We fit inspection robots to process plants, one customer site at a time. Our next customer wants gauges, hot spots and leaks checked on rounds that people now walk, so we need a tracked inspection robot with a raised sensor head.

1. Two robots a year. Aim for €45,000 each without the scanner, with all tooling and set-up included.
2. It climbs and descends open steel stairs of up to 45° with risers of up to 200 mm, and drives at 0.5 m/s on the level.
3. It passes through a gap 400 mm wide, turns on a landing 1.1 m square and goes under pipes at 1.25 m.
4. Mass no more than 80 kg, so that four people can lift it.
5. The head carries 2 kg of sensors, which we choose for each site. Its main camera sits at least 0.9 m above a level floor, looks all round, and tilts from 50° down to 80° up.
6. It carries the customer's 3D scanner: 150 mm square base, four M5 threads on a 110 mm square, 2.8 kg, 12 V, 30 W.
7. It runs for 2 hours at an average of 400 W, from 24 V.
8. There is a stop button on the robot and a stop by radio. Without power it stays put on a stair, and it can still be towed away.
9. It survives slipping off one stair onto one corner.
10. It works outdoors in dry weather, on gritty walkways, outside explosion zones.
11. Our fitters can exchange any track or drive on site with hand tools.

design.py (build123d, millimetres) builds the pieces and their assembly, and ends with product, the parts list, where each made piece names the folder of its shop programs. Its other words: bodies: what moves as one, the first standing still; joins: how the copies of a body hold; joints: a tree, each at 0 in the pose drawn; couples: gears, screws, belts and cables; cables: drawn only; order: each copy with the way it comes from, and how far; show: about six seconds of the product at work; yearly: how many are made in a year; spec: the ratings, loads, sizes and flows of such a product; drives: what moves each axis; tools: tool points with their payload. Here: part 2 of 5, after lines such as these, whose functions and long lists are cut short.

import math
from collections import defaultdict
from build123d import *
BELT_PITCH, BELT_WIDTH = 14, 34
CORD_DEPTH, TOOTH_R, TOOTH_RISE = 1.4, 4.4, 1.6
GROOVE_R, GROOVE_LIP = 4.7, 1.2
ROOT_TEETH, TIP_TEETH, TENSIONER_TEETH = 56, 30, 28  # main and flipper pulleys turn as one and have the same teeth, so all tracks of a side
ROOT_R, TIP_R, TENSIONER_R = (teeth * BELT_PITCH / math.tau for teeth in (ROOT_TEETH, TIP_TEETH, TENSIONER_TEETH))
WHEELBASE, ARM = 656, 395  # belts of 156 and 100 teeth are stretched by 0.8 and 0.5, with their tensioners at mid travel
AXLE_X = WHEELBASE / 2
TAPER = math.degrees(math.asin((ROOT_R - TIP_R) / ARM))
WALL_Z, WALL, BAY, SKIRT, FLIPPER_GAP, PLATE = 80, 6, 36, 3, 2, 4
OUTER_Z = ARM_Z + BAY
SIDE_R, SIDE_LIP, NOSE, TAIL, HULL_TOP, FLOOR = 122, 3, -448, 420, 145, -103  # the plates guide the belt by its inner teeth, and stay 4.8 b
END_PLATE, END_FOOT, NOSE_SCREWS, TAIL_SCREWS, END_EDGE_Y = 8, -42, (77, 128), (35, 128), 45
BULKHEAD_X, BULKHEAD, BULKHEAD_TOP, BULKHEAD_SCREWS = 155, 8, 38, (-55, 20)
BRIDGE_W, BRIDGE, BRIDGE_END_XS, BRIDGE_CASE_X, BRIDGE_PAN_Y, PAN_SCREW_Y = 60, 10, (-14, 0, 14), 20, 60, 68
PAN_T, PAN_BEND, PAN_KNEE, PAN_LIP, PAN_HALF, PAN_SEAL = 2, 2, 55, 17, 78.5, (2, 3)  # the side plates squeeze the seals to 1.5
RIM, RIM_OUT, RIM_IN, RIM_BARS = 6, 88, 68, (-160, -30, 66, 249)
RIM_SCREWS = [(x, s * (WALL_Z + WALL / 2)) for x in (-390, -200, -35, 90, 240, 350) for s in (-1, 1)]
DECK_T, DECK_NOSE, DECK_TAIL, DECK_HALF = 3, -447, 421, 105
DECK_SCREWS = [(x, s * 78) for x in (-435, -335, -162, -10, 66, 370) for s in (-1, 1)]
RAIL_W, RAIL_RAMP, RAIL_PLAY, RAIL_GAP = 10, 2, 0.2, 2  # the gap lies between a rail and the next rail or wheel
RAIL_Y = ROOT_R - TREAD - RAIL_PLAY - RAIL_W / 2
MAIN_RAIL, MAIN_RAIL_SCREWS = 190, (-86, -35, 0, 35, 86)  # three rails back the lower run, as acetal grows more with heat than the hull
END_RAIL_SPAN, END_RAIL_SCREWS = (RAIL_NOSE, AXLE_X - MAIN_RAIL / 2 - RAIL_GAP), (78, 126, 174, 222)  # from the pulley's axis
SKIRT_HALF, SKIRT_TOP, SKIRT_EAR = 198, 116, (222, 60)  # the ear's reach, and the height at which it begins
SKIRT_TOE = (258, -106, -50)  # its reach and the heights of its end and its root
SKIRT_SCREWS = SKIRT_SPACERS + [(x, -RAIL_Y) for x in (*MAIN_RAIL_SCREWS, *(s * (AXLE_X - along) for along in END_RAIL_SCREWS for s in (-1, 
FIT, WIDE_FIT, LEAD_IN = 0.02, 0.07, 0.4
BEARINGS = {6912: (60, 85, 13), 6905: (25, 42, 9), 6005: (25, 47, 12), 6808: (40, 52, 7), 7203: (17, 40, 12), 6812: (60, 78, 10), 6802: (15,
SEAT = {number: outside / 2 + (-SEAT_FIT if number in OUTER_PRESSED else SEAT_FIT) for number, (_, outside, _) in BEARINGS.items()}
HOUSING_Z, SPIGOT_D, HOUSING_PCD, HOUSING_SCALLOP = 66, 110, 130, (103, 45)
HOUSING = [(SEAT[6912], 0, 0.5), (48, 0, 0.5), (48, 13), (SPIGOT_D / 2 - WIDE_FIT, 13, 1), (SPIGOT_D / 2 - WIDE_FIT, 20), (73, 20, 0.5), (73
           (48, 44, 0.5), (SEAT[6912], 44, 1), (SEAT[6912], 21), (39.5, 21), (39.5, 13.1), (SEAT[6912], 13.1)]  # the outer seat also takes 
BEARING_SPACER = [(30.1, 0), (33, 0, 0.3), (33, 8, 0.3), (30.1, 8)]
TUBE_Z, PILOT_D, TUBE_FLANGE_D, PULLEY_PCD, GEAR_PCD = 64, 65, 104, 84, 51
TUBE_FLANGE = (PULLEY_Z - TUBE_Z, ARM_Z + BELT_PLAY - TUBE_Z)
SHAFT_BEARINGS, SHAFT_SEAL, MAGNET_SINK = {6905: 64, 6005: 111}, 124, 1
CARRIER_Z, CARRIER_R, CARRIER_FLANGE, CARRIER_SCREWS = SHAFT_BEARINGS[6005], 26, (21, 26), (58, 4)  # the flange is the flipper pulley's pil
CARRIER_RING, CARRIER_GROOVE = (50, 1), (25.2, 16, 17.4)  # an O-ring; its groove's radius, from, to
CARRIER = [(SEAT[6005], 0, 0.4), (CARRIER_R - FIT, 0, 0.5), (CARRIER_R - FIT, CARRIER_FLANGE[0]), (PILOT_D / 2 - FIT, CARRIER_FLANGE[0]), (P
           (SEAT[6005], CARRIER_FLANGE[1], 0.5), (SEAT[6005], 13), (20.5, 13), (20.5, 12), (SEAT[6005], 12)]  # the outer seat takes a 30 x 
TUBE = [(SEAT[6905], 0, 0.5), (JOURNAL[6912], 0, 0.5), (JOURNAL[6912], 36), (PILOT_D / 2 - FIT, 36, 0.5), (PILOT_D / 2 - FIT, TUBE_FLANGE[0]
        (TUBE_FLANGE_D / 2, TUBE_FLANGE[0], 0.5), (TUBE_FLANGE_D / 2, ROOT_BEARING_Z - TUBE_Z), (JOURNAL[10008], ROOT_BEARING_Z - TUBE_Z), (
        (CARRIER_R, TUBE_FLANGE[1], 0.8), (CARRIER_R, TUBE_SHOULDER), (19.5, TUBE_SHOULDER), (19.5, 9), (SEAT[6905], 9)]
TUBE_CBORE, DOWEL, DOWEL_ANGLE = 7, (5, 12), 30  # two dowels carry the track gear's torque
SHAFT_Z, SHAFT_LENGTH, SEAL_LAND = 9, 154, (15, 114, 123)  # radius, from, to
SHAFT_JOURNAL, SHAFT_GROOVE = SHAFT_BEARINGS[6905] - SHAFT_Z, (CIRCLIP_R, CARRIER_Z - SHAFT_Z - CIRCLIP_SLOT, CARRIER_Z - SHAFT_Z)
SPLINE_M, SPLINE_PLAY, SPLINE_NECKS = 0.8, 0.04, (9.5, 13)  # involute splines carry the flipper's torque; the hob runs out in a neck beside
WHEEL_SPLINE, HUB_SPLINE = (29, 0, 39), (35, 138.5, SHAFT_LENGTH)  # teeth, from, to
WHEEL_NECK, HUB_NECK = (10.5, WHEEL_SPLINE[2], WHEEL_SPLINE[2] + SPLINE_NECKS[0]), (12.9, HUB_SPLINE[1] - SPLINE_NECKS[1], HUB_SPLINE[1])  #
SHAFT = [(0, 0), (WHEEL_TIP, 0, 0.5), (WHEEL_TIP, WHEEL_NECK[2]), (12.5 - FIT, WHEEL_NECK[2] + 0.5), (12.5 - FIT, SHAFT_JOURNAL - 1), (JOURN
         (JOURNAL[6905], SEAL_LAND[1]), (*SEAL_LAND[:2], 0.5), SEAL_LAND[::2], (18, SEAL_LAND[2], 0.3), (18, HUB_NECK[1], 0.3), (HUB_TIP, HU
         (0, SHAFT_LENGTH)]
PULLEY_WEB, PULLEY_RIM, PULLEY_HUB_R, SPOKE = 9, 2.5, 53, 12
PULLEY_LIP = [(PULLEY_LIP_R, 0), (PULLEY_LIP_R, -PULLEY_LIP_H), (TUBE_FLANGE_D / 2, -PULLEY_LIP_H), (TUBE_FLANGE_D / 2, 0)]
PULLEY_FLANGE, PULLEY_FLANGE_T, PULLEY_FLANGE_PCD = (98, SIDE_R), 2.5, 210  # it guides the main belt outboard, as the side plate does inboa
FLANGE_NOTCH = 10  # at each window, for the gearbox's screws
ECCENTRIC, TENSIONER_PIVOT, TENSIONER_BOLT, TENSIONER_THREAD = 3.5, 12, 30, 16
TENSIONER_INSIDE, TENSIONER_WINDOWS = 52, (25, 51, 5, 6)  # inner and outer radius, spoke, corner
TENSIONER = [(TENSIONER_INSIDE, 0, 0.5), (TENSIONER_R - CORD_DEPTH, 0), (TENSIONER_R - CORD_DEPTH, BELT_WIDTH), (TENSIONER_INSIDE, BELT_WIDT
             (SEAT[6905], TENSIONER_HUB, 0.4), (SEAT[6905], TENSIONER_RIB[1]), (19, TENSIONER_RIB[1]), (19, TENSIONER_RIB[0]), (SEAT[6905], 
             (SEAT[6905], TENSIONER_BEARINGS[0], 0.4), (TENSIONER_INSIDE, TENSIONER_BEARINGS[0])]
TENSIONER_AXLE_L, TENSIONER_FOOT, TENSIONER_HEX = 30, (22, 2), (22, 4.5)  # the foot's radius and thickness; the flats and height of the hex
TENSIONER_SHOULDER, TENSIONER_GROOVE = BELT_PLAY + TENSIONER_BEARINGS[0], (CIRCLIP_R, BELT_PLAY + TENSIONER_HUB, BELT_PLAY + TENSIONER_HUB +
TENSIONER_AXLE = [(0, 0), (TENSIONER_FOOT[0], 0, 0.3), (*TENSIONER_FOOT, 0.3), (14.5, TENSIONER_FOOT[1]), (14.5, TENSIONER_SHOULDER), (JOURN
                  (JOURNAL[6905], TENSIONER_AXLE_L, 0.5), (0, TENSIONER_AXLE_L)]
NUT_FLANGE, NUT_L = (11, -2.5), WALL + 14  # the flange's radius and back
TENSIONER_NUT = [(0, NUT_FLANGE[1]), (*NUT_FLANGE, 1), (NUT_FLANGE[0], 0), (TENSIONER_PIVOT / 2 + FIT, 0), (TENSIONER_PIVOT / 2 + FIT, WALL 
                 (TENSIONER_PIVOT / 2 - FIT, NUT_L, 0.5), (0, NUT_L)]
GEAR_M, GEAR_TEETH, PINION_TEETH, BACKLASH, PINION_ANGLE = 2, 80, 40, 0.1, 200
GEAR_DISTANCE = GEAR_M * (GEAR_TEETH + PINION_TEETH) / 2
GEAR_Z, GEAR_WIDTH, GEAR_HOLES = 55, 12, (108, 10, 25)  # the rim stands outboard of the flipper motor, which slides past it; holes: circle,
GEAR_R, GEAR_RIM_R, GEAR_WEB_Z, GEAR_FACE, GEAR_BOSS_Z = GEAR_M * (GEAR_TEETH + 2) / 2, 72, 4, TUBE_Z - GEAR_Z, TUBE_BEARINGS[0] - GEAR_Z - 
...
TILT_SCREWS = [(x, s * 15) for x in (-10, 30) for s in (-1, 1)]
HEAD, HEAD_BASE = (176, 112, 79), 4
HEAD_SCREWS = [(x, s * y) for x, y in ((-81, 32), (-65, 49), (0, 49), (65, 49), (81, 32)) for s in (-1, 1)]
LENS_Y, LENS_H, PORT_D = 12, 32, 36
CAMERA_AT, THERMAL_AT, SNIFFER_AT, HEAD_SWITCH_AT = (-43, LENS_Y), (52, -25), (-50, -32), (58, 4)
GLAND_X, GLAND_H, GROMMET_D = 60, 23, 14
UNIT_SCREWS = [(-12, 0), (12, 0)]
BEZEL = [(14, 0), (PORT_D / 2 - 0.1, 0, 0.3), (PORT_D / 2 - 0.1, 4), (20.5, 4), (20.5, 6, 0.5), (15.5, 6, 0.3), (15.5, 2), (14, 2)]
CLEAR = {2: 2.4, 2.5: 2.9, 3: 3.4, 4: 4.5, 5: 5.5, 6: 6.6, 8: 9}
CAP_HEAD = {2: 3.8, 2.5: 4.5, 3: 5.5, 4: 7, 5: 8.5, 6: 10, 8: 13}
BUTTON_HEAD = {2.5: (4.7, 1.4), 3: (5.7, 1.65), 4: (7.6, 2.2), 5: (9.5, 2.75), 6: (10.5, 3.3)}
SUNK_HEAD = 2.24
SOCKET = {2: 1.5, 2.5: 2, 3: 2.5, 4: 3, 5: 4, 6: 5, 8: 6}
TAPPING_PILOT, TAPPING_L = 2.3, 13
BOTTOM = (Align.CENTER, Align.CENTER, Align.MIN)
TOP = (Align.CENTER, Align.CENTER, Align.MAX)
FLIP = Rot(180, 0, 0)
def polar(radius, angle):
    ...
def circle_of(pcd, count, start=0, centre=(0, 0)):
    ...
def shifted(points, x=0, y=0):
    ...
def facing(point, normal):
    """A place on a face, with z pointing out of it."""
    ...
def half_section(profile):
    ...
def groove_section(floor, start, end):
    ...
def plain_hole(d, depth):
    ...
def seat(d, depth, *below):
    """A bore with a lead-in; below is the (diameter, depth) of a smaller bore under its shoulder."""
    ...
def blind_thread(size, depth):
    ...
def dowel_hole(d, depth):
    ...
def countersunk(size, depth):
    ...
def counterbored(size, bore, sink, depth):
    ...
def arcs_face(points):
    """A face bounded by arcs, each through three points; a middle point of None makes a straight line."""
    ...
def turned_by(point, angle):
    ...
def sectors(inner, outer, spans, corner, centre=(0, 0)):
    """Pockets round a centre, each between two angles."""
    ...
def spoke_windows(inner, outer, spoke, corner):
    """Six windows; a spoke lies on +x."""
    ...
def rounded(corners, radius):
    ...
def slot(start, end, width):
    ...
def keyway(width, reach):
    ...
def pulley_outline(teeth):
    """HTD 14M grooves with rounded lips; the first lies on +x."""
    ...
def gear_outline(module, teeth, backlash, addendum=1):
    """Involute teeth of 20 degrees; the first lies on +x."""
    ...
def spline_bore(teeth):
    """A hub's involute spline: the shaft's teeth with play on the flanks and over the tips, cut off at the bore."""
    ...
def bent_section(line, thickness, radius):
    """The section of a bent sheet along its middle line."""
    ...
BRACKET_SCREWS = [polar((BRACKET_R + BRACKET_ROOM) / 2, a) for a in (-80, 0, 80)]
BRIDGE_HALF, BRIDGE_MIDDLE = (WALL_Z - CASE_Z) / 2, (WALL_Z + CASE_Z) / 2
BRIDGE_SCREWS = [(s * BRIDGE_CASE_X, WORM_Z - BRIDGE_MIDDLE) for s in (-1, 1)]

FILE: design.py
def make_gearbox_bridge():
    """z = 0 lies on the worm case, and the end at +y on the side plate."""
    with BuildPart() as bridge:
        Box(BRIDGE_W, 2 * BRIDGE_HALF, BRIDGE, align=BOTTOM)
        with Locations((0, 0, BRIDGE)):
            with Locations(*BRIDGE_SCREWS):
                countersunk(5, BRIDGE)
            with Locations((0, BRIDGE_PAN_Y - BRIDGE_MIDDLE)):
                plain_hole(4, BRIDGE)
            with Locations((0, WORM_Z - BRIDGE_MIDDLE)):
                plain_hole(22, BRIDGE)
        with Locations(*[facing((x, BRIDGE_HALF, BRIDGE / 2), (0, 1, 0)) for x in BRIDGE_END_XS]):
            blind_thread(5, 11.5)
    return bridge.part


PAN_LINE = [(NOSE, END_FOOT - PAN_T / 2), (NOSE + PAN_LIP, END_FOOT - PAN_T / 2), (-AXLE_X - PAN_KNEE, FLOOR - PAN_T / 2),
            (AXLE_X + PAN_KNEE, FLOOR - PAN_T / 2), (TAIL - PAN_LIP, END_FOOT - PAN_T / 2), (TAIL, END_FOOT - PAN_T / 2)]
PAN_SCREWS = ([(x, s * END_EDGE_Y, END_FOOT - PAN_T) for x in (NOSE + END_PLATE / 2, TAIL - END_PLATE / 2) for s in (-1, 1)]
              + [(a * AXLE_X, b * BRIDGE_PAN_Y, FLOOR - PAN_T) for a in (-1, 1) for b in (-1, 1)]
              + [(a * BULKHEAD_X, b * PAN_SCREW_Y, FLOOR - PAN_T) for a in (-1, 1) for b in (-1, 0, 1)])


def make_belly_pan():
    with BuildPart() as pan:
        extrude(Plane.XZ * bent_section(PAN_LINE, PAN_T, PAN_BEND), amount=PAN_HALF, both=True)
        with Locations(*[Pos(*p) * FLIP for p in PAN_SCREWS]):
            plain_hole(CLEAR[4], PAN_T)
    return pan.part


def make_deck_rim():
    bar = RIM_OUT - RIM_IN
    edges = [NOSE + 1, *RIM_BARS, TAIL - 1]
    with BuildPart() as rim:
        with BuildSketch():
            with Locations(((NOSE + TAIL) / 2, 0)):
                RectangleRounded(TAIL - NOSE + 2 * SIDE_LIP + 2, 2 * RIM_OUT, 3)
            for start, end in zip(edges, edges[1:]):
                with Locations(((start + end) / 2, 0)):
                    RectangleRounded(end - start - bar + 6, 2 * RIM_IN, 6, mode=Mode.SUBTRACT)
        extrude(amount=RIM)
        with Locations((0, 0, RIM)):
            with Locations(*RIM_SCREWS):
                countersunk(3, RIM)
            with Locations(*DECK_SCREWS):
                plain_hole(4, RIM)
    return rim.part


# The screws that come up through the deck, by size
DECK_UNITS = {4: [p for at in (SWITCH_AT, FUSE_AT, *CONTACTORS_AT) for p in shifted(FOOT_SCREWS, *at)]
              + [p for at in (*CONVERTERS_AT, STABILISER_AT) for p in shifted(CONVERTER_SCREWS, *at)] + shifted(COMPUTER_SCREWS, COMPUTER_X),
              5: shifted(SCANNER_SCREWS, SCANNER_X)}
DECK_EYES = [(x, s * STAY_Y) for x in STAY_FEET for s in (-1, 1)]


def make_deck():
    with BuildPart() as deck:
        with BuildSketch():
            with Locations(((DECK_NOSE + DECK_TAIL) / 2, 0)):
                RectangleRounded(DECK_TAIL - DECK_NOSE, 2 * DECK_HALF, 3)
            for centre, size in HATCHES.values():
                with Locations(centre):
                    RectangleRounded(*size, 8, mode=Mode.SUBTRACT)
            with Locations((SCANNER_X, 0), (COMPUTER_X, 0)):
                RectangleRounded(DECK_WINDOW, DECK_WINDOW, 12, mode=Mode.SUBTRACT)
        extrude(amount=DECK_T)
        with Locations((0, 0, DECK_T)):
            with Locations(*DECK_SCREWS, *DECK_UNITS[4], *DECK_EYES):
                plain_hole(CLEAR[4], DECK_T)
            with Locations(*DECK_UNITS[5], *shifted(PEDESTAL_SCREWS, MAST_X)):
                plain_hole(CLEAR[5], DECK_T)
            with Locations(*shifted(CLAMP_SCREWS, *CLAMP_AT)):
                plain_hole(CLEAR[3], DECK_T)
        with Locations(*[Pos(x, y, 0) * FLIP for x, y in POSTS + shifted(POWER_HOLES, POWER_X)]):
            countersunk(3, DECK_T)
    return deck.part


def make_skirt():
    """The side panel between the main pulleys; its toes carry the end rails."""
    reach, end, root = SKIRT_TOE
    edge = [(reach, -SIDE_R), (reach, end), (SKIRT_HALF, root), (SKIRT_HALF, SKIRT_EAR[1]), (SKIRT_EAR[0], SKIRT_TOP)]
    with BuildPart() as skirt:
        with BuildSketch() as outline:
            Polygon(*edge, *[(-x, y) for x, y in edge[::-1]], align=None)
            fillet([v for v in outline.vertices() if abs(v.X) < SKIRT_HALF + 1], 20)
            fillet([v for v in outline.vertices() if abs(v.X) > SKIRT_EAR[0] - 1], 3)
        extrude(amount=SKIRT)
        with Locations(*[(x, y, SKIRT) for x, y in SKIRT_SCREWS]):
            countersunk(3, SKIRT)
    return skirt.part


def rail_outline(span, *wheels):
    """The belt slides on the +y face, which has a ramp at each end; a nose runs out along each wheel (x, y, radius)."""
    with BuildSketch() as outline:
        with Locations((sum(span) / 2, RAIL_Y)):
            Rectangle(span[1] - span[0], RAIL_W)
        fillet(outline.vertices().group_by(Axis.Y)[-1], RAIL_RAMP)
        for x, y, radius in wheels:
            with Locations((x, y)):
                Circle(radius + RAIL_GAP, mode=Mode.SUBTRACT)
    return outline.sketch


def rail(outline, holes, size):
    with BuildPart() as bar:
        extrude(outline, amount=BAY)
        with Locations(*[(x, y, BAY) for x, y in holes], *[Pos(x, y, 0) * FLIP for x, y in holes]):
            blind_thread(size, SPACER_THREAD)
    return bar.part


def make_main_rail():
    return rail(rail_outline((-MAIN_RAIL / 2, MAIN_RAIL / 2)), [(x, RAIL_Y) for x in MAIN_RAIL_SCREWS], 3)


def make_end_rail():
    """About the main pulley's axis."""
    return rail(rail_outline(END_RAIL_SPAN, (0, 0, PULLEY_R)), [(x, RAIL_Y) for x in END_RAIL_SCREWS], 3)


SPACER = [(0, 0), (SPACER_D / 2, 0, 0.3), (SPACER_D / 2, BAY, 0.3), (0, BAY)]


def spacer(size):
    with BuildPart() as post:
        revolve(half_section(SPACER), Axis.Z)
        with Locations(Pos(0, 0, BAY), FLIP):
            blind_thread(size, SPACER_THREAD)
    return post.part


def make_skirt_spacer():
    return spacer(3)


def make_tensioner_wheel():
    with BuildPart() as wheel:
        revolve(half_section([(r + (r > TENSIONER_INSIDE), *rest) for r, *rest in TENSIONER]), Axis.Z)
        extrude(pulley_outline(TENSIONER_TEETH), amount=BAY, both=True, mode=Mode.INTERSECT)
        extrude(spoke_windows(*TENSIONER_WINDOWS), amount=BELT_WIDTH, mode=Mode.SUBTRACT)
    return wheel.part


def make_tensioner_axle():
    """About the wheel's axis. A cranked ring spanner holds it against the belt while the bolt is tightened."""
    with BuildPart() as axle:
        revolve(half_section(TENSIONER_AXLE), Axis.Z)
        revolve(groove_section(*TENSIONER_GROOVE), Axis.Z, mode=Mode.SUBTRACT)
        with BuildSketch(Plane.XY.offset(TENSIONER_AXLE_L)):
            Circle(TENSIONER_FOOT[0])
            RegularPolygon(TENSIONER_HEX[0] / 2, 6, major_radius=False, mode=Mode.SUBTRACT)
        extrude(amount=-TENSIONER_HEX[1], mode=Mode.SUBTRACT)
        with Locations(Pos(ECCENTRIC, 0, 0) * FLIP):
            counterbored(8, TENSIONER_PIVOT, NUT_L - WALL + 1, TENSIONER_AXLE_L)
    return axle.part


def make_tensioner_nut():
    """Pressed in from inside the hull; as it is blind, it shuts its hole."""
    with BuildPart() as nut:
        revolve(half_section(TENSIONER_NUT), Axis.Z)
        with Locations((0, 0, NUT_L)):
            blind_thread(8, TENSIONER_THREAD)
    return nut.part


# ======== Corner and track drive

def make_bearing_housing():
    with BuildPart() as housing:
        revolve(half_section(HOUSING), Axis.Z)
        with Locations((0, 0, 30)):
            with Locations(*circle_of(HOUSING_PCD, 6)):
                plain_hole(6, 10)
            with Locations(*circle_of(2 * HOUSING_SCALLOP[0], 6, 30)):
                plain_hole(2 * HOUSING_SCALLOP[1], 10)
    return housing.part


def make_bearing_spacer():
    """Between the inner rings of the track tube's bearings."""
    return turned(BEARING_SPACER)


DOWELS, DOWEL_SEAT = circle_of(GEAR_PCD, 2, DOWEL_ANGLE), DOWEL[1] - (GEAR_FACE - GEAR_WEB_Z)


def make_track_tube():
    flange = TUBE_FLANGE[1] - TUBE_FLANGE[0]
    with BuildPart() as tube:
        revolve(half_section(TUBE), Axis.Z)
        with Locations((0, 0, TUBE_FLANGE[1])):
            with Locations(*circle_of(PULLEY_PCD, 6)):
                counterbored(5, 9.5, TUBE_CBORE, flange)
            with Locations(*circle_of(PULLEY_PCD, 6, 30)):
                plain_hole(5, flange)
            with Locations(*circle_of(*CARRIER_SCREWS)):
                blind_thread(3, 8.5)
        with Locations(*[Pos(x, y, 0) * FLIP for x, y in circle_of(GEAR_PCD, 6)]):
            blind_thread(5, 12.5)
        with Locations(*[Pos(x, y, 0) * FLIP for x, y in DOWELS]):
            dowel_hole(DOWEL[0], DOWEL_SEAT)
    return tube.part


def make_shaft_carrier():
    with BuildPart() as carrier:
        revolve(half_section(CARRIER), Axis.Z)
        revolve(groove_section(*CARRIER_GROOVE), Axis.Z, mode=Mode.SUBTRACT)
        with Locations(*[(x, y, CARRIER_FLANGE[1]) for x, y in circle_of(*CARRIER_SCREWS)]):
            plain_hole(CLEAR[3], CARRIER_FLANGE[1] - CARRIER_FLANGE[0])
    return carrier.part


PULLEY_R = ROOT_R - CORD_DEPTH
PULLEY_INSIDE = round(PULLEY_R - TOOTH_RISE - GROOVE_R - PULLEY_RIM, 1)
FLANGE_SCREWS = circle_of(PULLEY_FLANGE_PCD, 6)


def pulley_profile(outside):
    return [(PILOT_D / 2, 0, 0.5), (outside, 0), (outside, BELT_WIDTH), (PULLEY_INSIDE, BELT_WIDTH, 0.5), (PULLEY_INSIDE, PULLEY_WEB), (PILOT_D / 2, PULLEY_WEB)]


def pulley(hole):
    """The web lies on z = 0, against the track tube's flange."""
    with BuildPart() as wheel:
        revolve(half_section(pulley_profile(PULLEY_R + 1)), Axis.Z)
        extrude(pulley_outline(ROOT_TEETH), amount=BAY, both=True, mode=Mode.INTERSECT)
        extrude(spoke_windows(PULLEY_HUB_R, PULLEY_INSIDE - 1, SPOKE, 9), amount=PULLEY_WEB, mode=Mode.SUBTRACT)
        with Locations(*[(x, y, PULLEY_WEB) for x, y in circle_of(PULLEY_PCD, 6)]):
            plain_hole(hole, PULLEY_WEB)
    return wheel.part


def make_main_pulley():
    with BuildPart() as wheel:
        add(pulley(5))
        with Locations(*[(x, y, PULLEY_WEB) for x, y in FLANGE_SCREWS]):
            plain_hole(3, PULLEY_WEB)
    return wheel.part


def make_flipper_pulley():
    with BuildPart() as wheel:
        add(pulley(CLEAR[5]))
        revolve(half_section(PULLEY_LIP), Axis.Z)
    return wheel.part


def make_pulley_flange():
    with BuildPart() as flange:
        with BuildSketch():
            Circle(PULLEY_FLANGE[1])
            Circle(PULLEY_FLANGE[0], mode=Mode.SUBTRACT)
            with PolarLocations(0, 3, 30):
                SlotOverall(2 * (PULLEY_INSIDE - 1), FLANGE_NOTCH, mode=Mode.SUBTRACT)
        extrude(amount=PULLEY_FLANGE_T)
        with Locations(*[(x, y, PULLEY_FLANGE_T) for x, y in FLANGE_SCREWS]):
            countersunk(3, PULLEY_FLANGE_T)
    return flange.part


def make_track_gear():
    with BuildPart() as gear:
        revolve(half_section(GEAR), Axis.Z)
        extrude(gear_outline(GEAR_M, GEAR_TEETH, BACKLASH), amount=BAY, both=True, mode=Mode.INTERSECT)
        with Locations((0, 0, GEAR_WIDTH)):
            with Locations(*circle_of(GEAR_PCD, 6)):
                plain_hole(CLEAR[5], GEAR_WIDTH)
            with Locations(*circle_of(*GEAR_HOLES[:2])):
                plain_hole(GEAR_HOLES[2], GEAR_WIDTH)
            with Locations(*DOWELS):
                plain_hole(DOWEL[0] + FIT, GEAR_WIDTH)
    return gear.part


def make_end_ring():
    with BuildPart() as ring:
        revolve(half_section(END_RING), Axis.Z)
        with Locations(*[(x, y, GEAR_WIDTH) for x, y in circle_of(GEAR_PCD, 6)]):
            plain_hole(CLEAR[5], GEAR_WIDTH)
    return ring.part


def make_track_pinion():
    with BuildPart() as pinion:
        revolve(half_section(PINION), Axis.Z)
        extrude(gear_outline(GEAR_M, PINION_TEETH, BACKLASH), amount=BAY, both=True, mode=Mode.INTERSECT)
        with Locations(*[(x, y, PINION_WIDTH) for x, y in circle_of(*PINION_HOLES[:3])]):
            plain_hole(PINION_HOLES[3], PINION_WIDTH)
        extrude(keyway(*PINION_KEYWAY), amount=BAY, both=True, mode=Mode.SUBTRACT)
    return pinion.part


def make_motor_bracket():
    """About the pinion's axis, with the track gear toward -x."""
    height = WALL_Z - BRACKET_Z
    with BuildPart() as bracket:
        with BuildSketch():
            Circle(BRACKET_R)
            with Locations((-GEAR_DISTANCE, 0)):
                Circle(BRACKET_CUT, mode=Mode.SUBTRACT)
        extrude(amount=height)
        with BuildSketch(Plane.XY.offset(BRACKET_PLATE)):
            Circle(BRACKET_ROOM)
            with Locations((-5, 0)):
                Rectangle(BRACKET_R, 2 * BRACKET_R, align=(Align.MAX, Align.CENTER))
        extrude(amount=height, mode=Mode.SUBTRACT)
        with Locations(FLIP):
            seat(TRACK_MOTOR_PILOT, BRACKET_PLATE)
        with Locations(*[(x, y, BRACKET_PLATE) for x, y in circle_of(TRACK_MOTOR_PCD, 4, 45)]):
            countersunk(5, BRACKET_PLATE)
        with Locations(*[(x, y, height) for x, y in BRACKET_SCREWS]):
            blind_thread(5, 11.5)
    return bracket.part


# ======== Flipper gearbox

def cover_outline():
    with BuildSketch() as sketch:
        Circle(CASE_R)
        with Locations(*COVER_SCREWS):
            Circle(6)
        fillet([v for v in sketch.vertices() if abs(math.hypot(v.X, v.Y) - CASE_R) < 1e-4 and abs(v.Y) > 1], 7)
    return sketch.sketch

def make_worm_case():
    """Open toward z = 0, and packed with grease; either end of the worm's bore takes the cap or the motor adapter, which shut its bearings in."""
    mid = WORM_Z - CASE_Z
    with BuildPart() as case:
        with BuildSketch() as outline:
            Polygon((-CASE_HALF, CASE_TOP), (-CASE_HALF, -12), (-56, -54), (-BRIDGE_W / 2, -66), (-BRIDGE_W / 2, CASE_FOOT), (BRIDGE_W / 2, CASE_FOOT),
                    (BRIDGE_W / 2, -66), (56, -54), (CASE_HALF, -12), (CASE_HALF, CASE_TOP), align=None)
            fillet([v for v in outline.vertices() if v.Y == -66], 9)
            fillet([v for v in outline.vertices() if v.Y == -54], 5)
        extrude(amount=CASE_DEPTH)
        with Locations(FLIP):
            seat(2 * CASE_ROOM, CASE_FLOOR)
            with Locations((0, 0, -CASE_FLOOR)):
                seat(2 * SEAT[6808], 7, 48, CASE_DEPTH - CASE_FLOOR)
        with BuildSketch():
            with Locations((0, -78)):
                RectangleRounded(26, 22, 8.5)
        extrude(amount=CASE_DEPTH, mode=Mode.SUBTRACT)
        extrude(Plane.XY.offset(CASE_DEPTH) * sectors(*CASE_POCKETS[:2], [(a - 40, a + 40) for a in (0, 90, 180, 270)], 8.5), amount=-CASE_POCKETS[2], mode=Mode.SUBTRACT)
        for s in (-1, 1):
            with Locations(facing((s * CASE_HALF, WORM_Y, mid), (s, 0, 0))):
                seat(2 * SEAT[7203], CASE_HALF)
            with Locations(*[facing((s * CASE_HALF, WORM_Y + y, mid + z), (s, 0, 0)) for z, y in END_SCREW_AT]):
                blind_thread(4, 9.5)
            with Locations(facing((s * BRIDGE_CASE_X, CASE_TOP, mid), (0, 1, 0))):
                plain_hole(5, CASE_TOP - WORM_Y)
            with Locations(facing((s * BRIDGE_CASE_X, CASE_FOOT, mid), (0, -1, 0))):
                blind_thread(5, 11.2)
        with Locations(*[Pos(x, y, 0) * FLIP for x, y in COVER_SCREWS]):
            blind_thread(4, 8.5)
        with Locations(Pos(0, ENCODER_SCREW_YS[2], 0) * FLIP):
            blind_thread(2.5, 6.5)
    return case.part


def make_case_cover():
    plate, boss = CASE_Z - COVER_Z, WHEEL_BEARINGS[0] + 7 - COVER_Z
    with BuildPart() as cover:
        extrude(cover_outline(), amount=plate)
        revolve(half_section([(57, plate), (CASE_ROOM - WIDE_FIT, plate), (CASE_ROOM - WIDE_FIT, plate + 2), (57, plate + 2)]), Axis.Z)
        Cylinder(36, boss, align=BOTTOM)
        with Locations((0, 0, boss)):
            seat(2 * SEAT[6808], 7, 48, boss)
        extrude(slot((0, COVER_SLOT[2] + COVER_SLOT[0] / 2), (0, CASE_TOP), COVER_SLOT[0]), amount=COVER_SLOT[1], mode=Mode.SUBTRACT)
        with Locations(*[Pos(x, y, 0) * FLIP for x, y in COVER_SCREWS]):
            countersunk(4, plate)
        with Locations(*[Pos(0, y, COVER_SLOT[1]) * FLIP for y in ENCODER_SCREW_YS[:2]]):
            blind_thread(2.5, 5.5)
    return cover.part


def end_flange(thickness):
    """z = 0 lies on the case's end; the spigot below it presses a shim on the worm's bearing."""
    with BuildPart() as flange:
        with BuildSketch():
            RectangleRounded(*END_SIZE, 4)
        extrude(amount=thickness)
        Cylinder(SEAT[7203] - WIDE_FIT, END_SPIGOT, align=TOP)
        with Locations(FLIP * Pos(0, 0, END_SPIGOT)):
            plain_hole(34, END_SPIGOT - 1)
        with Locations(*[(x, y, thickness) for x, y in END_SCREW_AT]):
            plain_hole(CLEAR[4], thickness)
    return flange.part


def make_worm_cap():
    with BuildPart() as cap:
        add(end_flange(CAP_T))
        with Locations((0, 0, CAP_T)):
            plain_hole(CAP_HOLE, CAP_T + END_SPIGOT)
    return cap.part


def make_motor_adapter():
    with BuildPart() as adapter:
        add(end_flange(ADAPTER_T))
        with Locations((0, 0, ADAPTER_T)):
            seat(GEARHEAD_PILOT, PILOT_DEPTH, 28, ADAPTER_T + END_SPIGOT)
        with Locations(*[Pos(x, y, -END_SPIGOT) * FLIP for x, y in circle_of(GEARHEAD_PCD, 4, 45)]):
            counterbored(4, 8, ADAPTER_T + END_SPIGOT - 12, ADAPTER_T + END_SPIGOT)
    return adapter.part


def make_worm():
    """Right-handed, one start; a groove faces +x at z = 0."""
    top = WORM_TIP + 0.5
    flare = (top - WORM_ROOT) * math.tan(math.radians(20))
    with BuildPart() as groove:
        with BuildSketch(Plane.XZ):
            Polygon((WORM_ROOT, -WORM_FLAT / 2), (top, -WORM_FLAT / 2 - flare), (top, WORM_FLAT / 2 + flare), (WORM_ROOT, WORM_FLAT / 2), align=None)
        with BuildLine():
            Helix(WORM_LEAD, WORM_LEAD, WORM_D / 2)
        sweep(is_frenet=True)
    with BuildPart() as worm:
        revolve(half_section(WORM), Axis.Z)
        for turn in range(-4, 4):
            add(Pos(0, 0, turn * WORM_LEAD) * groove.part, mode=Mode.SUBTRACT)
        with BuildSketch(Plane.YZ.offset(WORM_KEY_FLOOR)):
            with Locations((0, WORM_KEY_AT)):
                SlotOverall(WORM_KEY[2], WORM_KEY[0], rotation=90)
        extrude(amount=5, mode=Mode.SUBTRACT)
        with BuildSketch(Plane.XY.offset(-WORM_TAIL)):
            RegularPolygon(WORM_HEX[0] / 2, 6, major_radius=False)
        extrude(amount=WORM_HEX[1], mode=Mode.SUBTRACT)
    return worm.part


def wheel_section(z):
    """The teeth that the worm's thread leaves as it rolls through the plane at z; a tooth lies near +x."""
    flank, pitch_r, step = math.tan(math.radians(20)), WORM_Y - WORM_D / 2, 360 / WHEEL_TEETH
    deepest = math.sqrt((WORM_TIP + 0.25 * WORM_M) ** 2 - z ** 2)

    def thread(reach, hand):
        """Along the worm, and the slope there, of one flank at this reach from the worm's axis."""
        radius = math.hypot(reach, z)
        return (hand * (WORM_LEAD / 4 + (WORM_D / 2 - radius) * flank) + WORM_M / 2 * math.atan2(z, reach),
                -hand * flank * reach / radius - WORM_M / 2 * z / radius ** 2)

    def contact(reach, hand):
        along, slope = thread(reach, hand)
        aside = (WORM_D / 2 - reach) / slope
        return math.hypot(WORM_Y - reach, aside), math.degrees(math.atan2(aside, WORM_Y - reach) + (along - aside) / pitch_r)

    sides = []
    for hand in (-1, 1):
        reach, shift = deepest, 4
        while shift > 1e-6:
            reach, shift = (reach - shift, shift) if contact(reach - shift, hand)[0] < WHEEL_R else (reach, shift / 2)
        sides.append([(WORM_Y - deepest, math.degrees(thread(deepest, hand)[0] / pitch_r)), *(contact(reach + (deepest - reach) * share, hand) for share in (0.8, 0.4, 0))])
    edges = []
    for k in range(WHEEL_TEETH):
        down, up, following = ([(*polar(r, angle + (k + n + 0.5) * step), z) for r, angle in sides[side]] for side, n in ((0, 0), (1, 0), (0, 1)))
        edges += [Edge.make_spline(down[::-1], parameters=[0, 1, 2, 3]), Edge.make_line(down[0], up[0]), Edge.make_spline(up, parameters=[0, 1, 2, 3]), Edge.make_line(up[-1], following[-1])]
    return Face(Wire(edges))


def make_worm_wheel():
    """Throated, so that it meets the worm along lines; its bore is the clutch's two cones."""
    with BuildPart() as wheel:
        loft([wheel_section(share * WHEEL_HALF) for share in (-1, -0.5, 0, 0.5, 1)])
        Torus(WORM_Y, WHEEL_THROAT, mode=Mode.SUBTRACT)
        revolve(half_section([(0, -WHEEL_HALF), (RIM_MOUTH, -WHEEL_HALF), (CONE_R, 0), (RIM_MOUTH, WHEEL_HALF), (0, WHEEL_HALF)]), Axis.Z, mode=Mode.SUBTRACT)
    return wheel.part


HUB_HOLES, CLUTCH_DOWELS = circle_of(CLUTCH_PCD, 6), circle_of(CLUTCH_PCD, 6, 30)


def make_wheel_hub():
    """With the clutch's fixed cone. Six dowels drive the other; they are captive between their blind holes and the disc spring."""
    with BuildPart() as hub:
        revolve(half_section(WHEEL_HUB), Axis.Z)
        revolve(groove_section(*CLUTCH_GROOVE), Axis.Z, mode=Mode.SUBTRACT)
        extrude(spline_bore(WHEEL_SPLINE[0]), amount=BAY, both=True, mode=Mode.SUBTRACT)
        with Locations(*[(x, y, WHEEL_HALF) for x, y in HUB_HOLES]):
            plain_hole(HUB_HOLE_D, WHEEL_HALF)
        with Locations(*[Pos(x, y, CONE_GAP) * FLIP for x, y in CLUTCH_DOWELS]):
            dowel_hole(DOWEL[0], CLUTCH_DOWEL_SEAT)
    return hub.part


def make_clutch_cone():
    with BuildPart() as cone:
        revolve(half_section(CLUTCH_CONE), Axis.Z)
        with Locations(*[(x, y, -CONE_GAP) for x, y in CLUTCH_DOWELS]):
            plain_hole(DOWEL[0] + 2 * FIT, WHEEL_HALF)
    return cone.part


def make_coupling():
    with BuildPart() as sleeve:
        revolve(half_section(COUPLING), Axis.Z)
        extrude(keyway(*COUPLING_KEYWAY), amount=BAY, mode=Mode.SUBTRACT)
    return sleeve.part


def circuit_board(size, holes, d):
    with BuildPart() as board:
        with BuildSketch():
            RectangleRounded(*size, 2)
            with Locations(*holes):
                Circle(d / 2, mode=Mode.SUBTRACT)
        extrude(amount=BOARD_T)
    return board.part


def make_encoder_board():
    return circuit_board(ENCODER, ENCODER_SCREWS, 2.7)


# ======== Flipper

def make_flipper_shaft():
    with BuildPart() as shaft:
        revolve(half_section(SHAFT), Axis.Z)
        for groove in (WHEEL_NECK, SHAFT_GROOVE, HUB_NECK):
            revolve(groove_section(*groove), Axis.Z, mode=Mode.SUBTRACT)
        for teeth, start, end in (WHEEL_SPLINE, HUB_SPLINE):
            with BuildSketch(Plane.XY.offset(start)):
                Circle(SPLINE_M * teeth)
                add(gear_outline(SPLINE_M, teeth, 0), mode=Mode.SUBTRACT)
            extrude(amount=end - start, mode=Mode.SUBTRACT)
        with Locations(FLIP):
            plain_hole(6.1, MAGNET_SINK)
        with Locations((0, 0, SHAFT_LENGTH)):
            blind_thread(6, 12)
    return shaft.part


def make_flipper_hub():
    with BuildPart() as hub:
        revolve(half_section(HUB), Axis.Z)
        extrude(spline_bore(HUB_SPLINE[0]), amount=BAY, mode=Mode.SUBTRACT)
        with Locations((0, 0, OUTER_Z - HUB_Z)):
            with Locations(*circle_of(2 * HUB_SCALLOP[0], 6)):
                plain_hole(2 * HUB_SCALLOP[1], BAY)
            with Locations(*circle_of(HUB_PCD, 6, 30)):
                plain_hole(6, BAY)
            with Locations(*circle_of(PULLEY_PCD, 6)):
                plain_hole(HUB_KEY_HOLE, BAY)
    return hub.part


def turned(profile):
    with BuildPart() as piece:
        revolve(half_section(profile), Axis.Z)
    return piece.part


def make_hub_washer():
    return turned(HUB_WASHER)


def make_hub_cap():
    with BuildPart() as cap:
        revolve(half_section(HUB_CAP), Axis.Z)
        for groove in CAP_GROOVES.values():
            revolve(groove_section(*groove), Axis.Z, mode=Mode.SUBTRACT)
    return cap.part


ROOT_RING_SCREWS = circle_of(ROOT_RING_PCD, 6)


def make_root_ring():
    with BuildPart() as ring:
        revolve(half_section(ROOT_RING), Axis.Z)
        with Locations(*[(x, y, PLATE) for x, y in ROOT_RING_SCREWS]):
            plain_hole(3, PLATE)
    return ring.part


TIP_SCREWS = circle_of(TIP_PCD, 6, 30, (ARM, 0))
RAIL_FIXINGS = [(along, RAIL_Y) for along in RAIL_SCREWS] + [turned_by(STRUT_FOOT, TAPER)]
RAIL_HOLES = [(x, s * y) for x, y in (turned_by(p, -TAPER) for p in RAIL_FIXINGS) for s in (-1, 1)]
PLATE_SCREWS = TIP_SCREWS + RAIL_HOLES + FLIPPER_SPACERS


def flipper_plate(root_hole):
    """z = 0 is the face that shows; the pockets face the belt."""
    edge = [(0, PLATE_ROOT_R), (GUIDE_SPAN[0], PLATE_ROOT_R), (GUIDE_SPAN[0] + 3, PLATE_ROOT_R + GUIDE_RISE), (GUIDE_SPAN[1] - 3, PLATE_ROOT_R + GUIDE_RISE),
            (GUIDE_SPAN[1], PLATE_ROOT_R), (RUN, PLATE_ROOT_R)]
    upper = [turned_by(p, -TAPER) for p in edge]
    lower = [(x, -y) for x, y in upper[::-1]]
    straight = lambda points: [q for p in points for q in (p, None)][:-1]
    with BuildPart() as plate:
        with BuildSketch():
            add(arcs_face([*straight(upper), (ARM + PLATE_TIP_R, 0), *straight(lower), (-PLATE_ROOT_R, 0)]))
            Circle(root_hole / 2, mode=Mode.SUBTRACT)
            with Locations((ARM, 0)):
                Circle(TIP_HOLE / 2, mode=Mode.SUBTRACT)
            with Locations(*SMALL_HOLES):
                Circle(SMALL_HOLE_D / 2, mode=Mode.SUBTRACT)
            with Locations(*[(x, 0) for x in VENT_XS]):
                SlotOverall(*VENTS, rotation=90, mode=Mode.SUBTRACT)
        extrude(amount=PLATE, dir=(0, 0, 1))
        with BuildSketch(Plane.XY.offset(PLATE)):
            with Locations((150, -48), (150, 48)):
                RectangleRounded(56, 54, 8)
            with Locations((238, 0)):
                RectangleRounded(100, 44, 8)
            for s in (-1, 1):
                add(rounded([(x, s * y) for x, y in ((186, 41), (286, 41), (286, 63), (186, 77))][::s], 8))
        extrude(amount=-PLATE_POCKET, mode=Mode.SUBTRACT)
        with BuildSketch(Plane.XY.offset(PLATE)):
            with Locations((ARM, 0)):
                SlotCenterToCenter(2 * TIP_TRAVEL, 2 * (TIP_FLANGE_R + WIDE_FIT))
        extrude(amount=-TIP_POCKET, mode=Mode.SUBTRACT)
    return plate.part


def root_pockets(angles):
    return Plane.XY.offset(PLATE) * sectors(76, 112, [(a - 27, a + 27) for a in angles], 8)


def make_inner_plate():
    with BuildPart() as plate:
        add(flipper_plate(ROOT_RING_D))
        extrude(root_pockets(range(0, 360, 60)), amount=-PLATE_POCKET, mode=Mode.SUBTRACT)
        with Locations(*[Pos(x, y, 0) * FLIP for x, y in PLATE_SCREWS]):
            countersunk(4, PLATE)
        with Locations(*[(x, y, PLATE) for x, y in ROOT_RING_SCREWS]):
            countersunk(3, PLATE)
    return plate.part


def make_outer_plate():
    """Solid round the hub and toward the tip, where it takes the flipper's torque."""
    with BuildPart() as plate:
        add(flipper_plate(CAP_D))
        with Locations(FLIP):
            CounterSinkHole(CAP_D / 2, CAP_D / 2 + CAP_LEAD_IN[0], PLATE, CAP_LEAD_IN[1])
        extrude(root_pockets((120, 180, 240)), amount=-PLATE_POCKET, mode=Mode.SUBTRACT)
        for s in (-1, 1):
            extrude(slot(*[(x, s * y) for x, y in SLANT_SLOT], VENTS[1]), amount=PLATE, mode=Mode.SUBTRACT)
        with Locations((0, 0, PLATE)):
            with Locations(*PLATE_SCREWS):
                plain_hole(CLEAR[4], PLATE)
            with Locations(*circle_of(HUB_PCD, 6, 30)):
                plain_hole(CLEAR[6], PLATE)
    return plate.part


def make_flipper_rail():
    """About the flipper's pivot, with x along the belt's run."""
    with BuildSketch() as outline:
        add(rail_outline(RAIL_SPAN, (0, 0, PULLEY_R), (RUN, ROOT_R - TIP_R, TIP_R - CORD_DEPTH + TIP_TRAVEL)))
        add(slot(RAIL_FIXINGS[-1], (STRUT_HEAD, RAIL_Y - 1), RAIL_W))
        fillet([v for v in outline.vertices() if abs(v.Y - RAIL_Y + RAIL_W / 2) < 1e-4 and STRUT_HEAD - 2 * RAIL_W < v.X < STRUT_HEAD + RAIL_W / 2], 4.2)
    return rail(outline.sketch, RAIL_FIXINGS, 4)


def make_flipper_spacer():
    return spacer(4)


def make_tip_axle():
    """One half; z = 0 is the plate's inner face. The set screw points to the pivot, and a straight key reaches it through the opposite wall."""
    with BuildPart() as axle:
        revolve(half_section(TIP_AXLE), Axis.Z)
        for s, d in ((-1, 4), (1, JACK_KEY_D)):
            with Locations(facing((s * TIP_NECK, 0, JACK_Z), (s, 0, 0))):
                plain_hole(d, TIP_NECK)
    return axle.part


def make_clamp_ring():
    with BuildPart() as ring:
        with BuildSketch():
            Circle(CLAMP_RING_D / 2)
            SlotCenterToCenter(2 * TIP_TRAVEL, 2 * (TIP_NECK + CLAMP_RING_PLAY), mode=Mode.SUBTRACT)
        extrude(amount=CLAMP_RING_T)
        with Locations(*[(x - ARM, y, CLAMP_RING_T) for x, y in TIP_SCREWS]):
            plain_hole(4, CLAMP_RING_T)
    return ring.part


def make_tip_idler():
    with BuildPart() as idler:
        extrude(pulley_outline(TIP_TEETH), amount=BELT_WIDTH, dir=(0, 0, 1))
        revolve(half_section([(0, BELT_WIDTH), (54, BELT_WIDTH), (54, 0), (0, 0)]), Axis.Z, mode=Mode.SUBTRACT)
        revolve(half_section([(min(r, 55), *rest) for r, *rest in IDLER]), Axis.Z)
        extrude(spoke_windows(*IDLER_WINDOWS, 5.5), amount=BELT_WIDTH, mode=Mode.SUBTRACT)
    return idler.part


# ======== Deck and mast

def make_power_board():
    with BuildPart() as board:
        add(circuit_board(POWER_BOARD, POWER_HOLES, 3.2))
        with Locations(*[(x, y, BOARD_T) for x, y in OUTLETS]), GridLocations(XT60_PINS[0], 0, 2, 1):
            plain_hole(XT60_PINS[1], BOARD_T)
        with Locations((*INLET, BOARD_T)), GridLocations(0, QS8_PINS[0], 1, 2):
            plain_hole(QS8_PINS[1], BOARD_T)
    return board.part


def make_stop_board():
    return circuit_board(STOP_BOARD, STOP_HOLES, 3.2)


def make_cable_clamp():
    with BuildPart() as clamp:
        with BuildSketch():
            RectangleRounded(48, 30, 4)
        extrude(amount=14)
        with BuildSketch(Plane.XZ):
            with Locations(*[(x - CLAMP_AT[0], 0) for x in SCANNER_CABLE_XS]):
                SlotOverall(2 * SCANNER_CABLE_D, SCANNER_CABLE_D, rotation=90)
        extrude(amount=15, both=True, mode=Mode.SUBTRACT)
        with Locations(*[Pos(x, y, 0) * FLIP for x, y in CLAMP_SCREWS]):
            plain_hole(TAPPING_PILOT, TAPPING_L - DECK_T + 1)
    return clamp.part


def make_cover_post():
    """The cover's side lies on +y."""
    with BuildPart() as post:
        Box(POST, POST, POST_H - COVER_BEND, align=BOTTOM)
        with Locations(FLIP):
            blind_thread(3, 8)
        with Locations(*[facing((0, POST / 2, z), (0, 1, 0)) for z in POST_SIDE_SCREWS]):
            blind_thread(4, 7.5)
    return post.part


COVER_Y = POSTS[1][1] + (POST + COVER_T) / 2
COVER_LINE = [(-COVER_Y, COVER_SKIRT), (-COVER_Y, POST_H + COVER_T / 2), (COVER_Y, POST_H + COVER_T / 2), (COVER_Y, COVER_SKIRT)]
COVER_SIDE_SCREWS = [facing((x, math.copysign(COVER_Y + COVER_T / 2, y), z), (0, y, 0)) for x, y in POSTS for z in POST_SIDE_SCREWS]
COVER_UNITS = [p for at in (ROUTER_AT, IMU_AT, REAR_CAMERA_AT) for p in shifted(UNIT_SCREWS, *at)]
HUNG_SCREWS = [(-32, 0), (32, 0)]
COVER_HUNG = [p for at in (SAFETY_RELAY_AT, REGULATOR_AT) for p in shifted(HUNG_SCREWS, *at)]


def make_computer_cover():
    """z = 0 is the deck."""
    with BuildPart() as cover:
        extrude(Plane.YZ.offset(COVER_SPAN[0]) * bent_section(COVER_LINE, COVER_T, COVER_BEND), amount=COVER_SPAN[1] - COVER_SPAN[0], dir=(1, 0, 0))
        with Locations((COVER_STEP[0], 0, 0)):
            Box(COVER_SPAN[1], 4 * COVER_Y, COVER_STEP[1], align=(Align.MIN, Align.CENTER, Align.MIN), mode=Mode.SUBTRACT)
        with Locations(*COVER_SIDE_SCREWS):
            plain_hole(CLEAR[4], COVER_T)
        with Locations((0, 0, POST_H + COVER_T)):
            with Locations(*shifted(RADIO_SCREWS, RADIO_X), *COVER_UNITS, *COVER_HUNG):
                plain_hole(CLEAR[3], COVER_T)
            with Locations(COVER_HATCH):
                plain_hole(COVER_HATCH_D, COVER_T)
    return cover.part


KEY_SWITCH = facing((RADIO_BOX[0] / 2, *KEY_SWITCH_AT), (1, 0, 0))


def make_radio_box():
    """Plastic, so that the router's aerials work inside it; open below, with a cable window toward the mast."""
    length, width, height = RADIO_BOX
    with BuildPart() as box:
        with BuildSketch():
            RectangleRounded(length, width, 4)
        extrude(amount=height)
        fillet(box.edges().group_by(Axis.Z)[-1], 2)
        with BuildSketch():
            RectangleRounded(length - 2 * PRINT_WALL, width - 2 * PRINT_WALL, 2)
        extrude(amount=height - PRINT_WALL, mode=Mode.SUBTRACT)
        with Locations(*RADIO_SCREWS):
            Box(11, 11, TAPPING_L + 2, align=BOTTOM)
        with Locations(*[Pos(x, y, 0) * FLIP for x, y in RADIO_SCREWS]):
            plain_hole(TAPPING_PILOT, TAPPING_L - COVER_T + 1)
        with BuildSketch(Plane.YZ.offset(-length / 2)):
            with Locations((0, 47)):
                RectangleRounded(104, 62, 8)
        extrude(amount=PRINT_WALL, mode=Mode.SUBTRACT)
        with Locations((*STOP_BUTTON, height)):
            plain_hole(22.4, PRINT_WALL)
        with Locations(KEY_SWITCH):
            plain_hole(16.4, PRINT_WALL)
    return box.part


PEDESTAL_Y = PEDESTAL_HALF - PEDESTAL_T / 2
PEDESTAL_LINE = [(12, PEDESTAL_H - PEDESTAL_T / 2), (PEDESTAL_Y, PEDESTAL_H - PEDESTAL_T / 2), (PEDESTAL_Y, PEDESTAL_T / 2), (PEDESTAL_FOOT, PEDESTAL_T / 2)]


def make_pedestal_leg():
    with BuildPart() as leg:
        extrude(Plane.YZ * bent_section(PEDESTAL_LINE, PEDESTAL_T, PEDESTAL_BEND), amount=PEDESTAL_L / 2, both=True)
        with Locations(*[(x, y, z) for holes, z in ((PEDESTAL_SCREWS, PEDESTAL_T), (FOOT_BOLTS, PEDESTAL_H)) for x, y in holes if y > 0]):
            plain_hole(CLEAR[5], PEDESTAL_T)
    return leg.part


def make_mast_foot():
    with BuildPart() as foot:
        with BuildSketch():
            RectangleRounded(FOOT_W, FOOT_W, 5)
        extrude(amount=FOOT_T)
        with BuildSketch(Plane.XY.offset(FOOT_T)):
            RectangleRounded(SOCKET_W + 2, SOCKET_W + 2, 6)
            RectangleRounded(MAST + 0.4, MAST + 0.4, 4.1, mode=Mode.SUBTRACT)
        extrude(amount=FOOT_H - FOOT_T)
        with Locations((0, 0, FOOT_T)):
            plain_hole(CLEAR[8], FOOT_T)
            with Locations(*FOOT_BOLTS):
                plain_hole(5, FOOT_T)
    return foot.part


def mast_section():
    """A 35 x 35 T-slot profile."""
    half = MAST / 2
    with BuildSketch() as section:
        RectangleRounded(MAST, MAST, 4.5)
        with PolarLocations(0, 4):
            Polygon((half + 1, -4), (half + 1, 4), (half - 2.2, 4), (half - 2.2, 8.5), (half - 5.5, 8.5), (7, 3.5), (7, -3.5), (half - 5.5, -8.5), (half - 2.2, -8.5),
                    (half - 2.2, -4), align=None, mode=Mode.SUBTRACT)
        Circle(MAST_BORE / 2, mode=Mode.SUBTRACT)
    return section.sketch


def make_mast():
    with BuildPart() as mast:
        extrude(mast_section(), amount=MAST_L)
        with Locations(Pos(0, 0, MAST_L), FLIP):
            plain_hole(*MAST_THREAD)
    return mast.part


def make_mast_plate():
    """x as on the hull."""
    nose, tail = MAST_PLATE_SPAN
    with BuildPart() as plate:
        with BuildSketch():
            with Locations(((nose + tail) / 2, 0)):
                RectangleRounded(tail - nose, 2 * MAST_PLATE_HALF, 5)
        extrude(amount=MAST_PLATE)
        with Locations((0, 0, MAST_PLATE)):
            with Locations((MAST_X, 0)):
                countersunk(8, MAST_PLATE)
            with Locations(*shifted(STAY_BAR_SCREWS, STAY_BAR_X)):
                countersunk(5, MAST_PLATE)
            with Locations((PAN_X, 0)):
                plain_hole(HOLLOW_D + 1, MAST_PLATE)
            with Locations(*shifted(circle_of(*SLIP_RING_SCREWS), PAN_X)):
                plain_hole(3, MAST_PLATE)
            with Locations(*PLATE_EYES):
                plain_hole(4, MAST_PLATE)
        with Locations(*[Pos(x + PAN_X, y, 0) * FLIP for x, y in circle_of(*OUTPUT_SCREWS)]):
            countersunk(3, MAST_PLATE)
    return plate.part


def make_stay_bar():
    with BuildPart() as bar:
        Box(STAY_BAR, STAY_BAR_L, STAY_BAR, align=TOP)
        with Locations(*STAY_BAR_SCREWS):
            blind_thread(5, 13.5)
        with Locations(*[Pos(0, s * STAY_BAR_EYE, -STAY_BAR) * FLIP for s in (-1, 1)]):
            blind_thread(4, 9.5)
    return bar.part


# ======== Pan, tilt and head

def make_spindle():
    """The idle end of the tilt axis."""
    return turned(SPINDLE)


TILT_SEAT = Plane((0, EAR_Y, TILT_H), (1, 0, 0), (0, -1, 0)).location * Rot(0, 0, TILT_SOCKET_ANGLE)
CHEEK_FACE = TILT_SEAT * Pos(0, 0, ACTUATOR_L + CHEEK)
NECK_HOLES = [facing((x, CHEEK_Y, z), (0, -1, 0)) for x, z in NECK_SCREWS]


def make_tilt_yoke():
    """z = 0 lies on the pan actuator's back; the cheek carries the tilt actuator, and the slip ring's leads lie in the floor's slot."""
    with BuildPart() as yoke:
        with BuildSketch(Plane.XZ.offset(-CHEEK_Y - CHEEK)):
            Rectangle(2 * ACTUATOR_R, TILT_H, align=(Align.CENTER, Align.MIN))
            with Locations((0, TILT_H)):
                Circle(ACTUATOR_R)
        extrude(amount=CHEEK)
        with Locations((0, CHEEK_Y, 0)):
            Box(2 * ACTUATOR_R, YOKE_TOE - CHEEK_Y, YOKE_FLOOR, align=(Align.CENTER, Align.MIN, Align.MIN))
        extrude(slot((HOLLOW_D / 2 - YOKE_SLOT / 2, 0), (-ACTUATOR_R, 0), YOKE_SLOT), amount=YOKE_FLOOR, mode=Mode.SUBTRACT)
        with Locations(*[(x, y, YOKE_FLOOR) for x, y in circle_of(*BACK_SCREWS)]):
            countersunk(3, YOKE_FLOOR)
        with Locations(CHEEK_FACE):
            seat(2 * SEAT[6802], BEARINGS[6802][2], 21.5, CHEEK)
            with Locations(*circle_of(*BACK_SCREWS)):
                countersunk(3, CHEEK)
        with Locations(*NECK_HOLES):
            plain_hole(3, CHEEK)
    return yoke.part

PLUG_COVER_TOP = PLUG_COVER_GAP + PLUG_COVER[2] - ACTUATOR_L


def make_plug_cover():
    """About the pan axis, with z as on the yoke; open toward the pan actuator's sockets."""
    (width, reach, height), (neck_width, neck, neck_top) = PLUG_COVER, PLUG_COVER_NECK
    with BuildPart() as cover:
        with BuildSketch(Plane.XY.offset(PLUG_COVER_TOP)):
            with Locations((0, -reach)):
                RectangleRounded(width, reach - 12, 4, align=(Align.CENTER, Align.MIN))
            Circle(ACTUATOR_R + 0.5, mode=Mode.SUBTRACT)
        extrude(amount=-height)
        with BuildSketch(Plane.XY.offset(PLUG_COVER_TOP - PRINT_WALL)):
            with Locations((0, PRINT_WALL - reach)):
                RectangleRounded(width - 2 * PRINT_WALL, reach, 1.5, align=(Align.CENTER, Align.MIN))
        extrude(amount=2 * PRINT_WALL - height, mode=Mode.SUBTRACT)
        with BuildSketch(Plane.YZ):
            Polygon((CHEEK_Y, PLUG_COVER_TOP), (CHEEK_Y, neck_top), (CHEEK_Y - neck, neck_top), (CHEEK_Y - neck, PLUG_COVER_TOP + 8), (CHEEK_Y - neck - 8, PLUG_COVER_TOP), align=None)
        extrude(amount=neck_width / 2, both=True)
        with Locations(*[place * Pos(0, 0, neck) for place in NECK_HOLES]):
            plain_hole(CLEAR[3], neck)
        with Locations((*COVER_GROMMET, PLUG_COVER_TOP)):
            plain_hole(GROMMET_D, PRINT_WALL)
    return cover.part


TILT_LINE = [(s * (EAR_Y + TILT_T / 2), z) for s, z in ((-1, -TILT_EAR), (-1, HEAD_Z - TILT_T / 2), (1, HEAD_Z - TILT_T / 2), (1, -TILT_EAR))]
EAR_SCREWS = [facing((x, EAR_Y + TILT_T, z), (0, 1, 0)) for x, z in circle_of(*OUTPUT_SCREWS)]
SPINDLE_SCREW = facing((0, -EAR_Y - TILT_T, 0), (0, -1, 0))


def make_tilt_bracket():
    """About the tilt axis."""
    nose, tail = TILT_SPAN
    with BuildPart() as bracket:
        extrude(Plane.YZ * bent_section(TILT_LINE, TILT_T, TILT_BEND), amount=tail, both=True)
        with BuildSketch(Plane.XZ) as side:
            Circle(TILT_EAR)
            Polygon((nose, HEAD_Z), (nose, TILT_FLANGE), (-TILT_EAR, TILT_FLANGE), (-TILT_EAR, 0), (TILT_EAR, 0), (TILT_EAR, TILT_FLANGE), (tail, TILT_FLANGE), (tail, HEAD_Z), align=None)
            fillet([v for v in side.vertices() if abs(v.Y - TILT_FLANGE) < 1e-4], 3)
        extrude(amount=tail, both=True, mode=Mode.INTERSECT)
        with Locations(*EAR_SCREWS):
            plain_hole(CLEAR[3], TILT_T)
        with Locations(SPINDLE_SCREW):
            plain_hole(CLEAR[5], TILT_T)
        with Locations(*[Pos(x, y, HEAD_Z - TILT_T) * FLIP for x, y in TILT_SCREWS]):
            countersunk(3, TILT_T)
    return bracket.part


HEAD_UNITS = [p for at in (CAMERA_AT, THERMAL_AT, SNIFFER_AT, HEAD_SWITCH_AT) for p in shifted(UNIT_SCREWS, *at)]
PORTS = [facing((-HEAD[0] / 2, LENS_Y, LENS_H), (-1, 0, 0)), facing((HEAD[0] / 2, THERMAL_AT[1], LENS_H), (1, 0, 0))]
GLAND = facing((GLAND_X, HEAD[1] / 2, GLAND_H), (0, 1, 0))


def make_head_base():
    """The zoom camera looks toward -x."""
    with BuildPart() as base:
        with BuildSketch():
            RectangleRounded(*HEAD[:2], 2)
        extrude(amount=HEAD_BASE)
        with Locations((0, 0, HEAD_BASE)):
            with Locations(*HEAD_SCREWS):
                plain_hole(CLEAR[3], HEAD_BASE)
            with Locations(*shifted(TILT_SCREWS, -HEAD_X, LENS_Y)):
                plain_hole(3, HEAD_BASE)
            with Locations(SNIFFER_AT):
                plain_hole(7, HEAD_BASE)
        with Locations(*[Pos(x, y, 0) * FLIP for x, y in HEAD_UNITS]):
            countersunk(3, HEAD_BASE)
    return base.part


def make_head_shell():
    length, width, height = HEAD[0], HEAD[1], HEAD[2] - HEAD_BASE
    with BuildPart() as shell:
        with BuildSketch():
            RectangleRounded(length, width, 2)
        extrude(amount=height)
        fillet(shell.edges().group_by(Axis.Z)[-1], 1.5)
        with BuildSketch():
            RectangleRounded(length - 2 * PRINT_WALL, width - 2 * PRINT_WALL, 1)
        extrude(amount=height - PRINT_WALL, mode=Mode.SUBTRACT)
        with Locations(*HEAD_SCREWS):
            Box(11, 11, TAPPING_L, align=BOTTOM)
        with Locations(*[Pos(x, y, 0) * FLIP for x, y in HEAD_SCREWS]):
            plain_hole(TAPPING_PILOT, TAPPING_L - HEAD_BASE + 1)
        with Locations(*PORTS):
            plain_hole(PORT_D, PRINT_WALL)
        with Locations(GLAND):
            plain_hole(GROMMET_D, PRINT_WALL)
    return shell.part


def make_lens_bezel():
    return turned(BEZEL)


# ======== Bought parts, to their catalogue sizes

def make_screw(standard, size, length):
    r, tip = size / 2, min(0.12 * size, 0.6)
    if standard == "ISO4762":
        top, key, head = size, SOCKET[size], [(r, 0), (CAP_HEAD[size] / 2, 0), (CAP_HEAD[size] / 2, size, 0.1 * size)]
    elif standard == "ISO7380":
        (d, top), key = BUTTON_HEAD[size], 0.62 * size
        head = [(r, 0), (d / 2, 0), (d / 2, 0.15 * top), (0.45 * d, 0.4 * top), (0.24 * d, top)]
    else:
        top, key, head = 0, 0.62 * size, [(r, r - SUNK_HEAD * r), (SUNK_HEAD * r, 0)]
    with BuildPart() as screw:
        revolve(half_section([(0, -length), (r, -length, tip), *head, (0, top)]), Axis.Z)
        with BuildSketch(Plane.XY.offset(top)):
            RegularPolygon(key / 2, 6, major_radius=False)
        extrude(amount=-0.4 * size, mode=Mode.SUBTRACT)
    return screw.part


def make_hex_bolt(size, length, flats, height):
    with BuildPart() as bolt:
        with BuildSketch():
            RegularPolygon(flats / 2, 6, major_radius=False)
        extrude(amount=height)
        revolve(half_section([(0, 0), (0.6 * flats, 0), (0.6 * flats, 0.8 * height), (flats / 2, height), (0, height)]), Axis.Z, mode=Mode.INTERSECT)
        revolve(half_section([(0, -length), (size / 2, -length, 0.6), (size / 2, 0), (0, 0)]), Axis.Z)
    return bolt.part


def make_set_screw(size, length):
    with BuildPart() as screw:
        revolve(half_section([(0, -length), (size / 2, -length, 0.75), (size / 2, 0, 0.3), (0, 0)]), Axis.Z)
        with BuildSketch():
            RegularPolygon(size / 4, 6, major_radius=False)
        extrude(amount=-0.6 * size, mode=Mode.SUBTRACT)
    return screw.part


def make_tapping_screw():
    return turned([(0, -TAPPING_L), (0.3, -TAPPING_L), (1.45, 2.3 - TAPPING_L), (1.45, 0), (2.75, 0), (2.75, 1.4), (1.8, 2.4), (0, 2.4)])


def make_nut(size, flats, height):
    with BuildPart() as nut:
        with BuildSketch():
            RegularPolygon(flats / 2, 6, major_radius=False)
            Circle(size / 2, mode=Mode.SUBTRACT)
        extrude(amount=height)
    return nut.part


def make_nylon_nut(size, flats, height, overall):
    with BuildPart() as nut:
        add(make_nut(size, flats, height))
        revolve(half_section([(size / 2, height), (0.47 * flats, height), (0.4 * flats, overall), (size / 2, overall)]), Axis.Z)
    return nut.part


def make_dowel():
    return turned([(0, 0), (DOWEL[0] / 2, 0, 0.5), (DOWEL[0] / 2, DOWEL[1], 0.5), (0, DOWEL[1])])


def make_ring(bore, outside, height):
    return turned([(bore / 2, 0), (outside / 2, 0), (outside / 2, height), (bore / 2, height)])


def make_inner_ring(bore, outside, width):
    r, land, race = bore / 2, bore / 2 + 0.16 * (outside - bore), bore / 2 + 0.1 * (outside - bore)
    return turned([(r, 0, 0.3), (land, 0), (land, 0.3 * width), (race, 0.4 * width), (race, 0.6 * width), (land, 0.7 * width), (land, width), (r, width, 0.3)])


def make_outer_ring(bore, outside, width):
    """With the balls and seals."""
    seal, land, balls = bore / 2 + 0.16 * (outside - bore) + 0.25, outside / 2 - 0.15 * (outside - bore), bore / 2 + 0.1 * (outside - bore) + 0.05
    side = [(balls, 0.4 * width + 0.03), (seal, 0.3 * width + 0.03), (seal, 0.3), (land, 0.3), (land, 0), (outside / 2, 0, 0.3)]
    return turned(side + [(r, width - z, *chamfer) for r, z, *chamfer in side[::-1]])
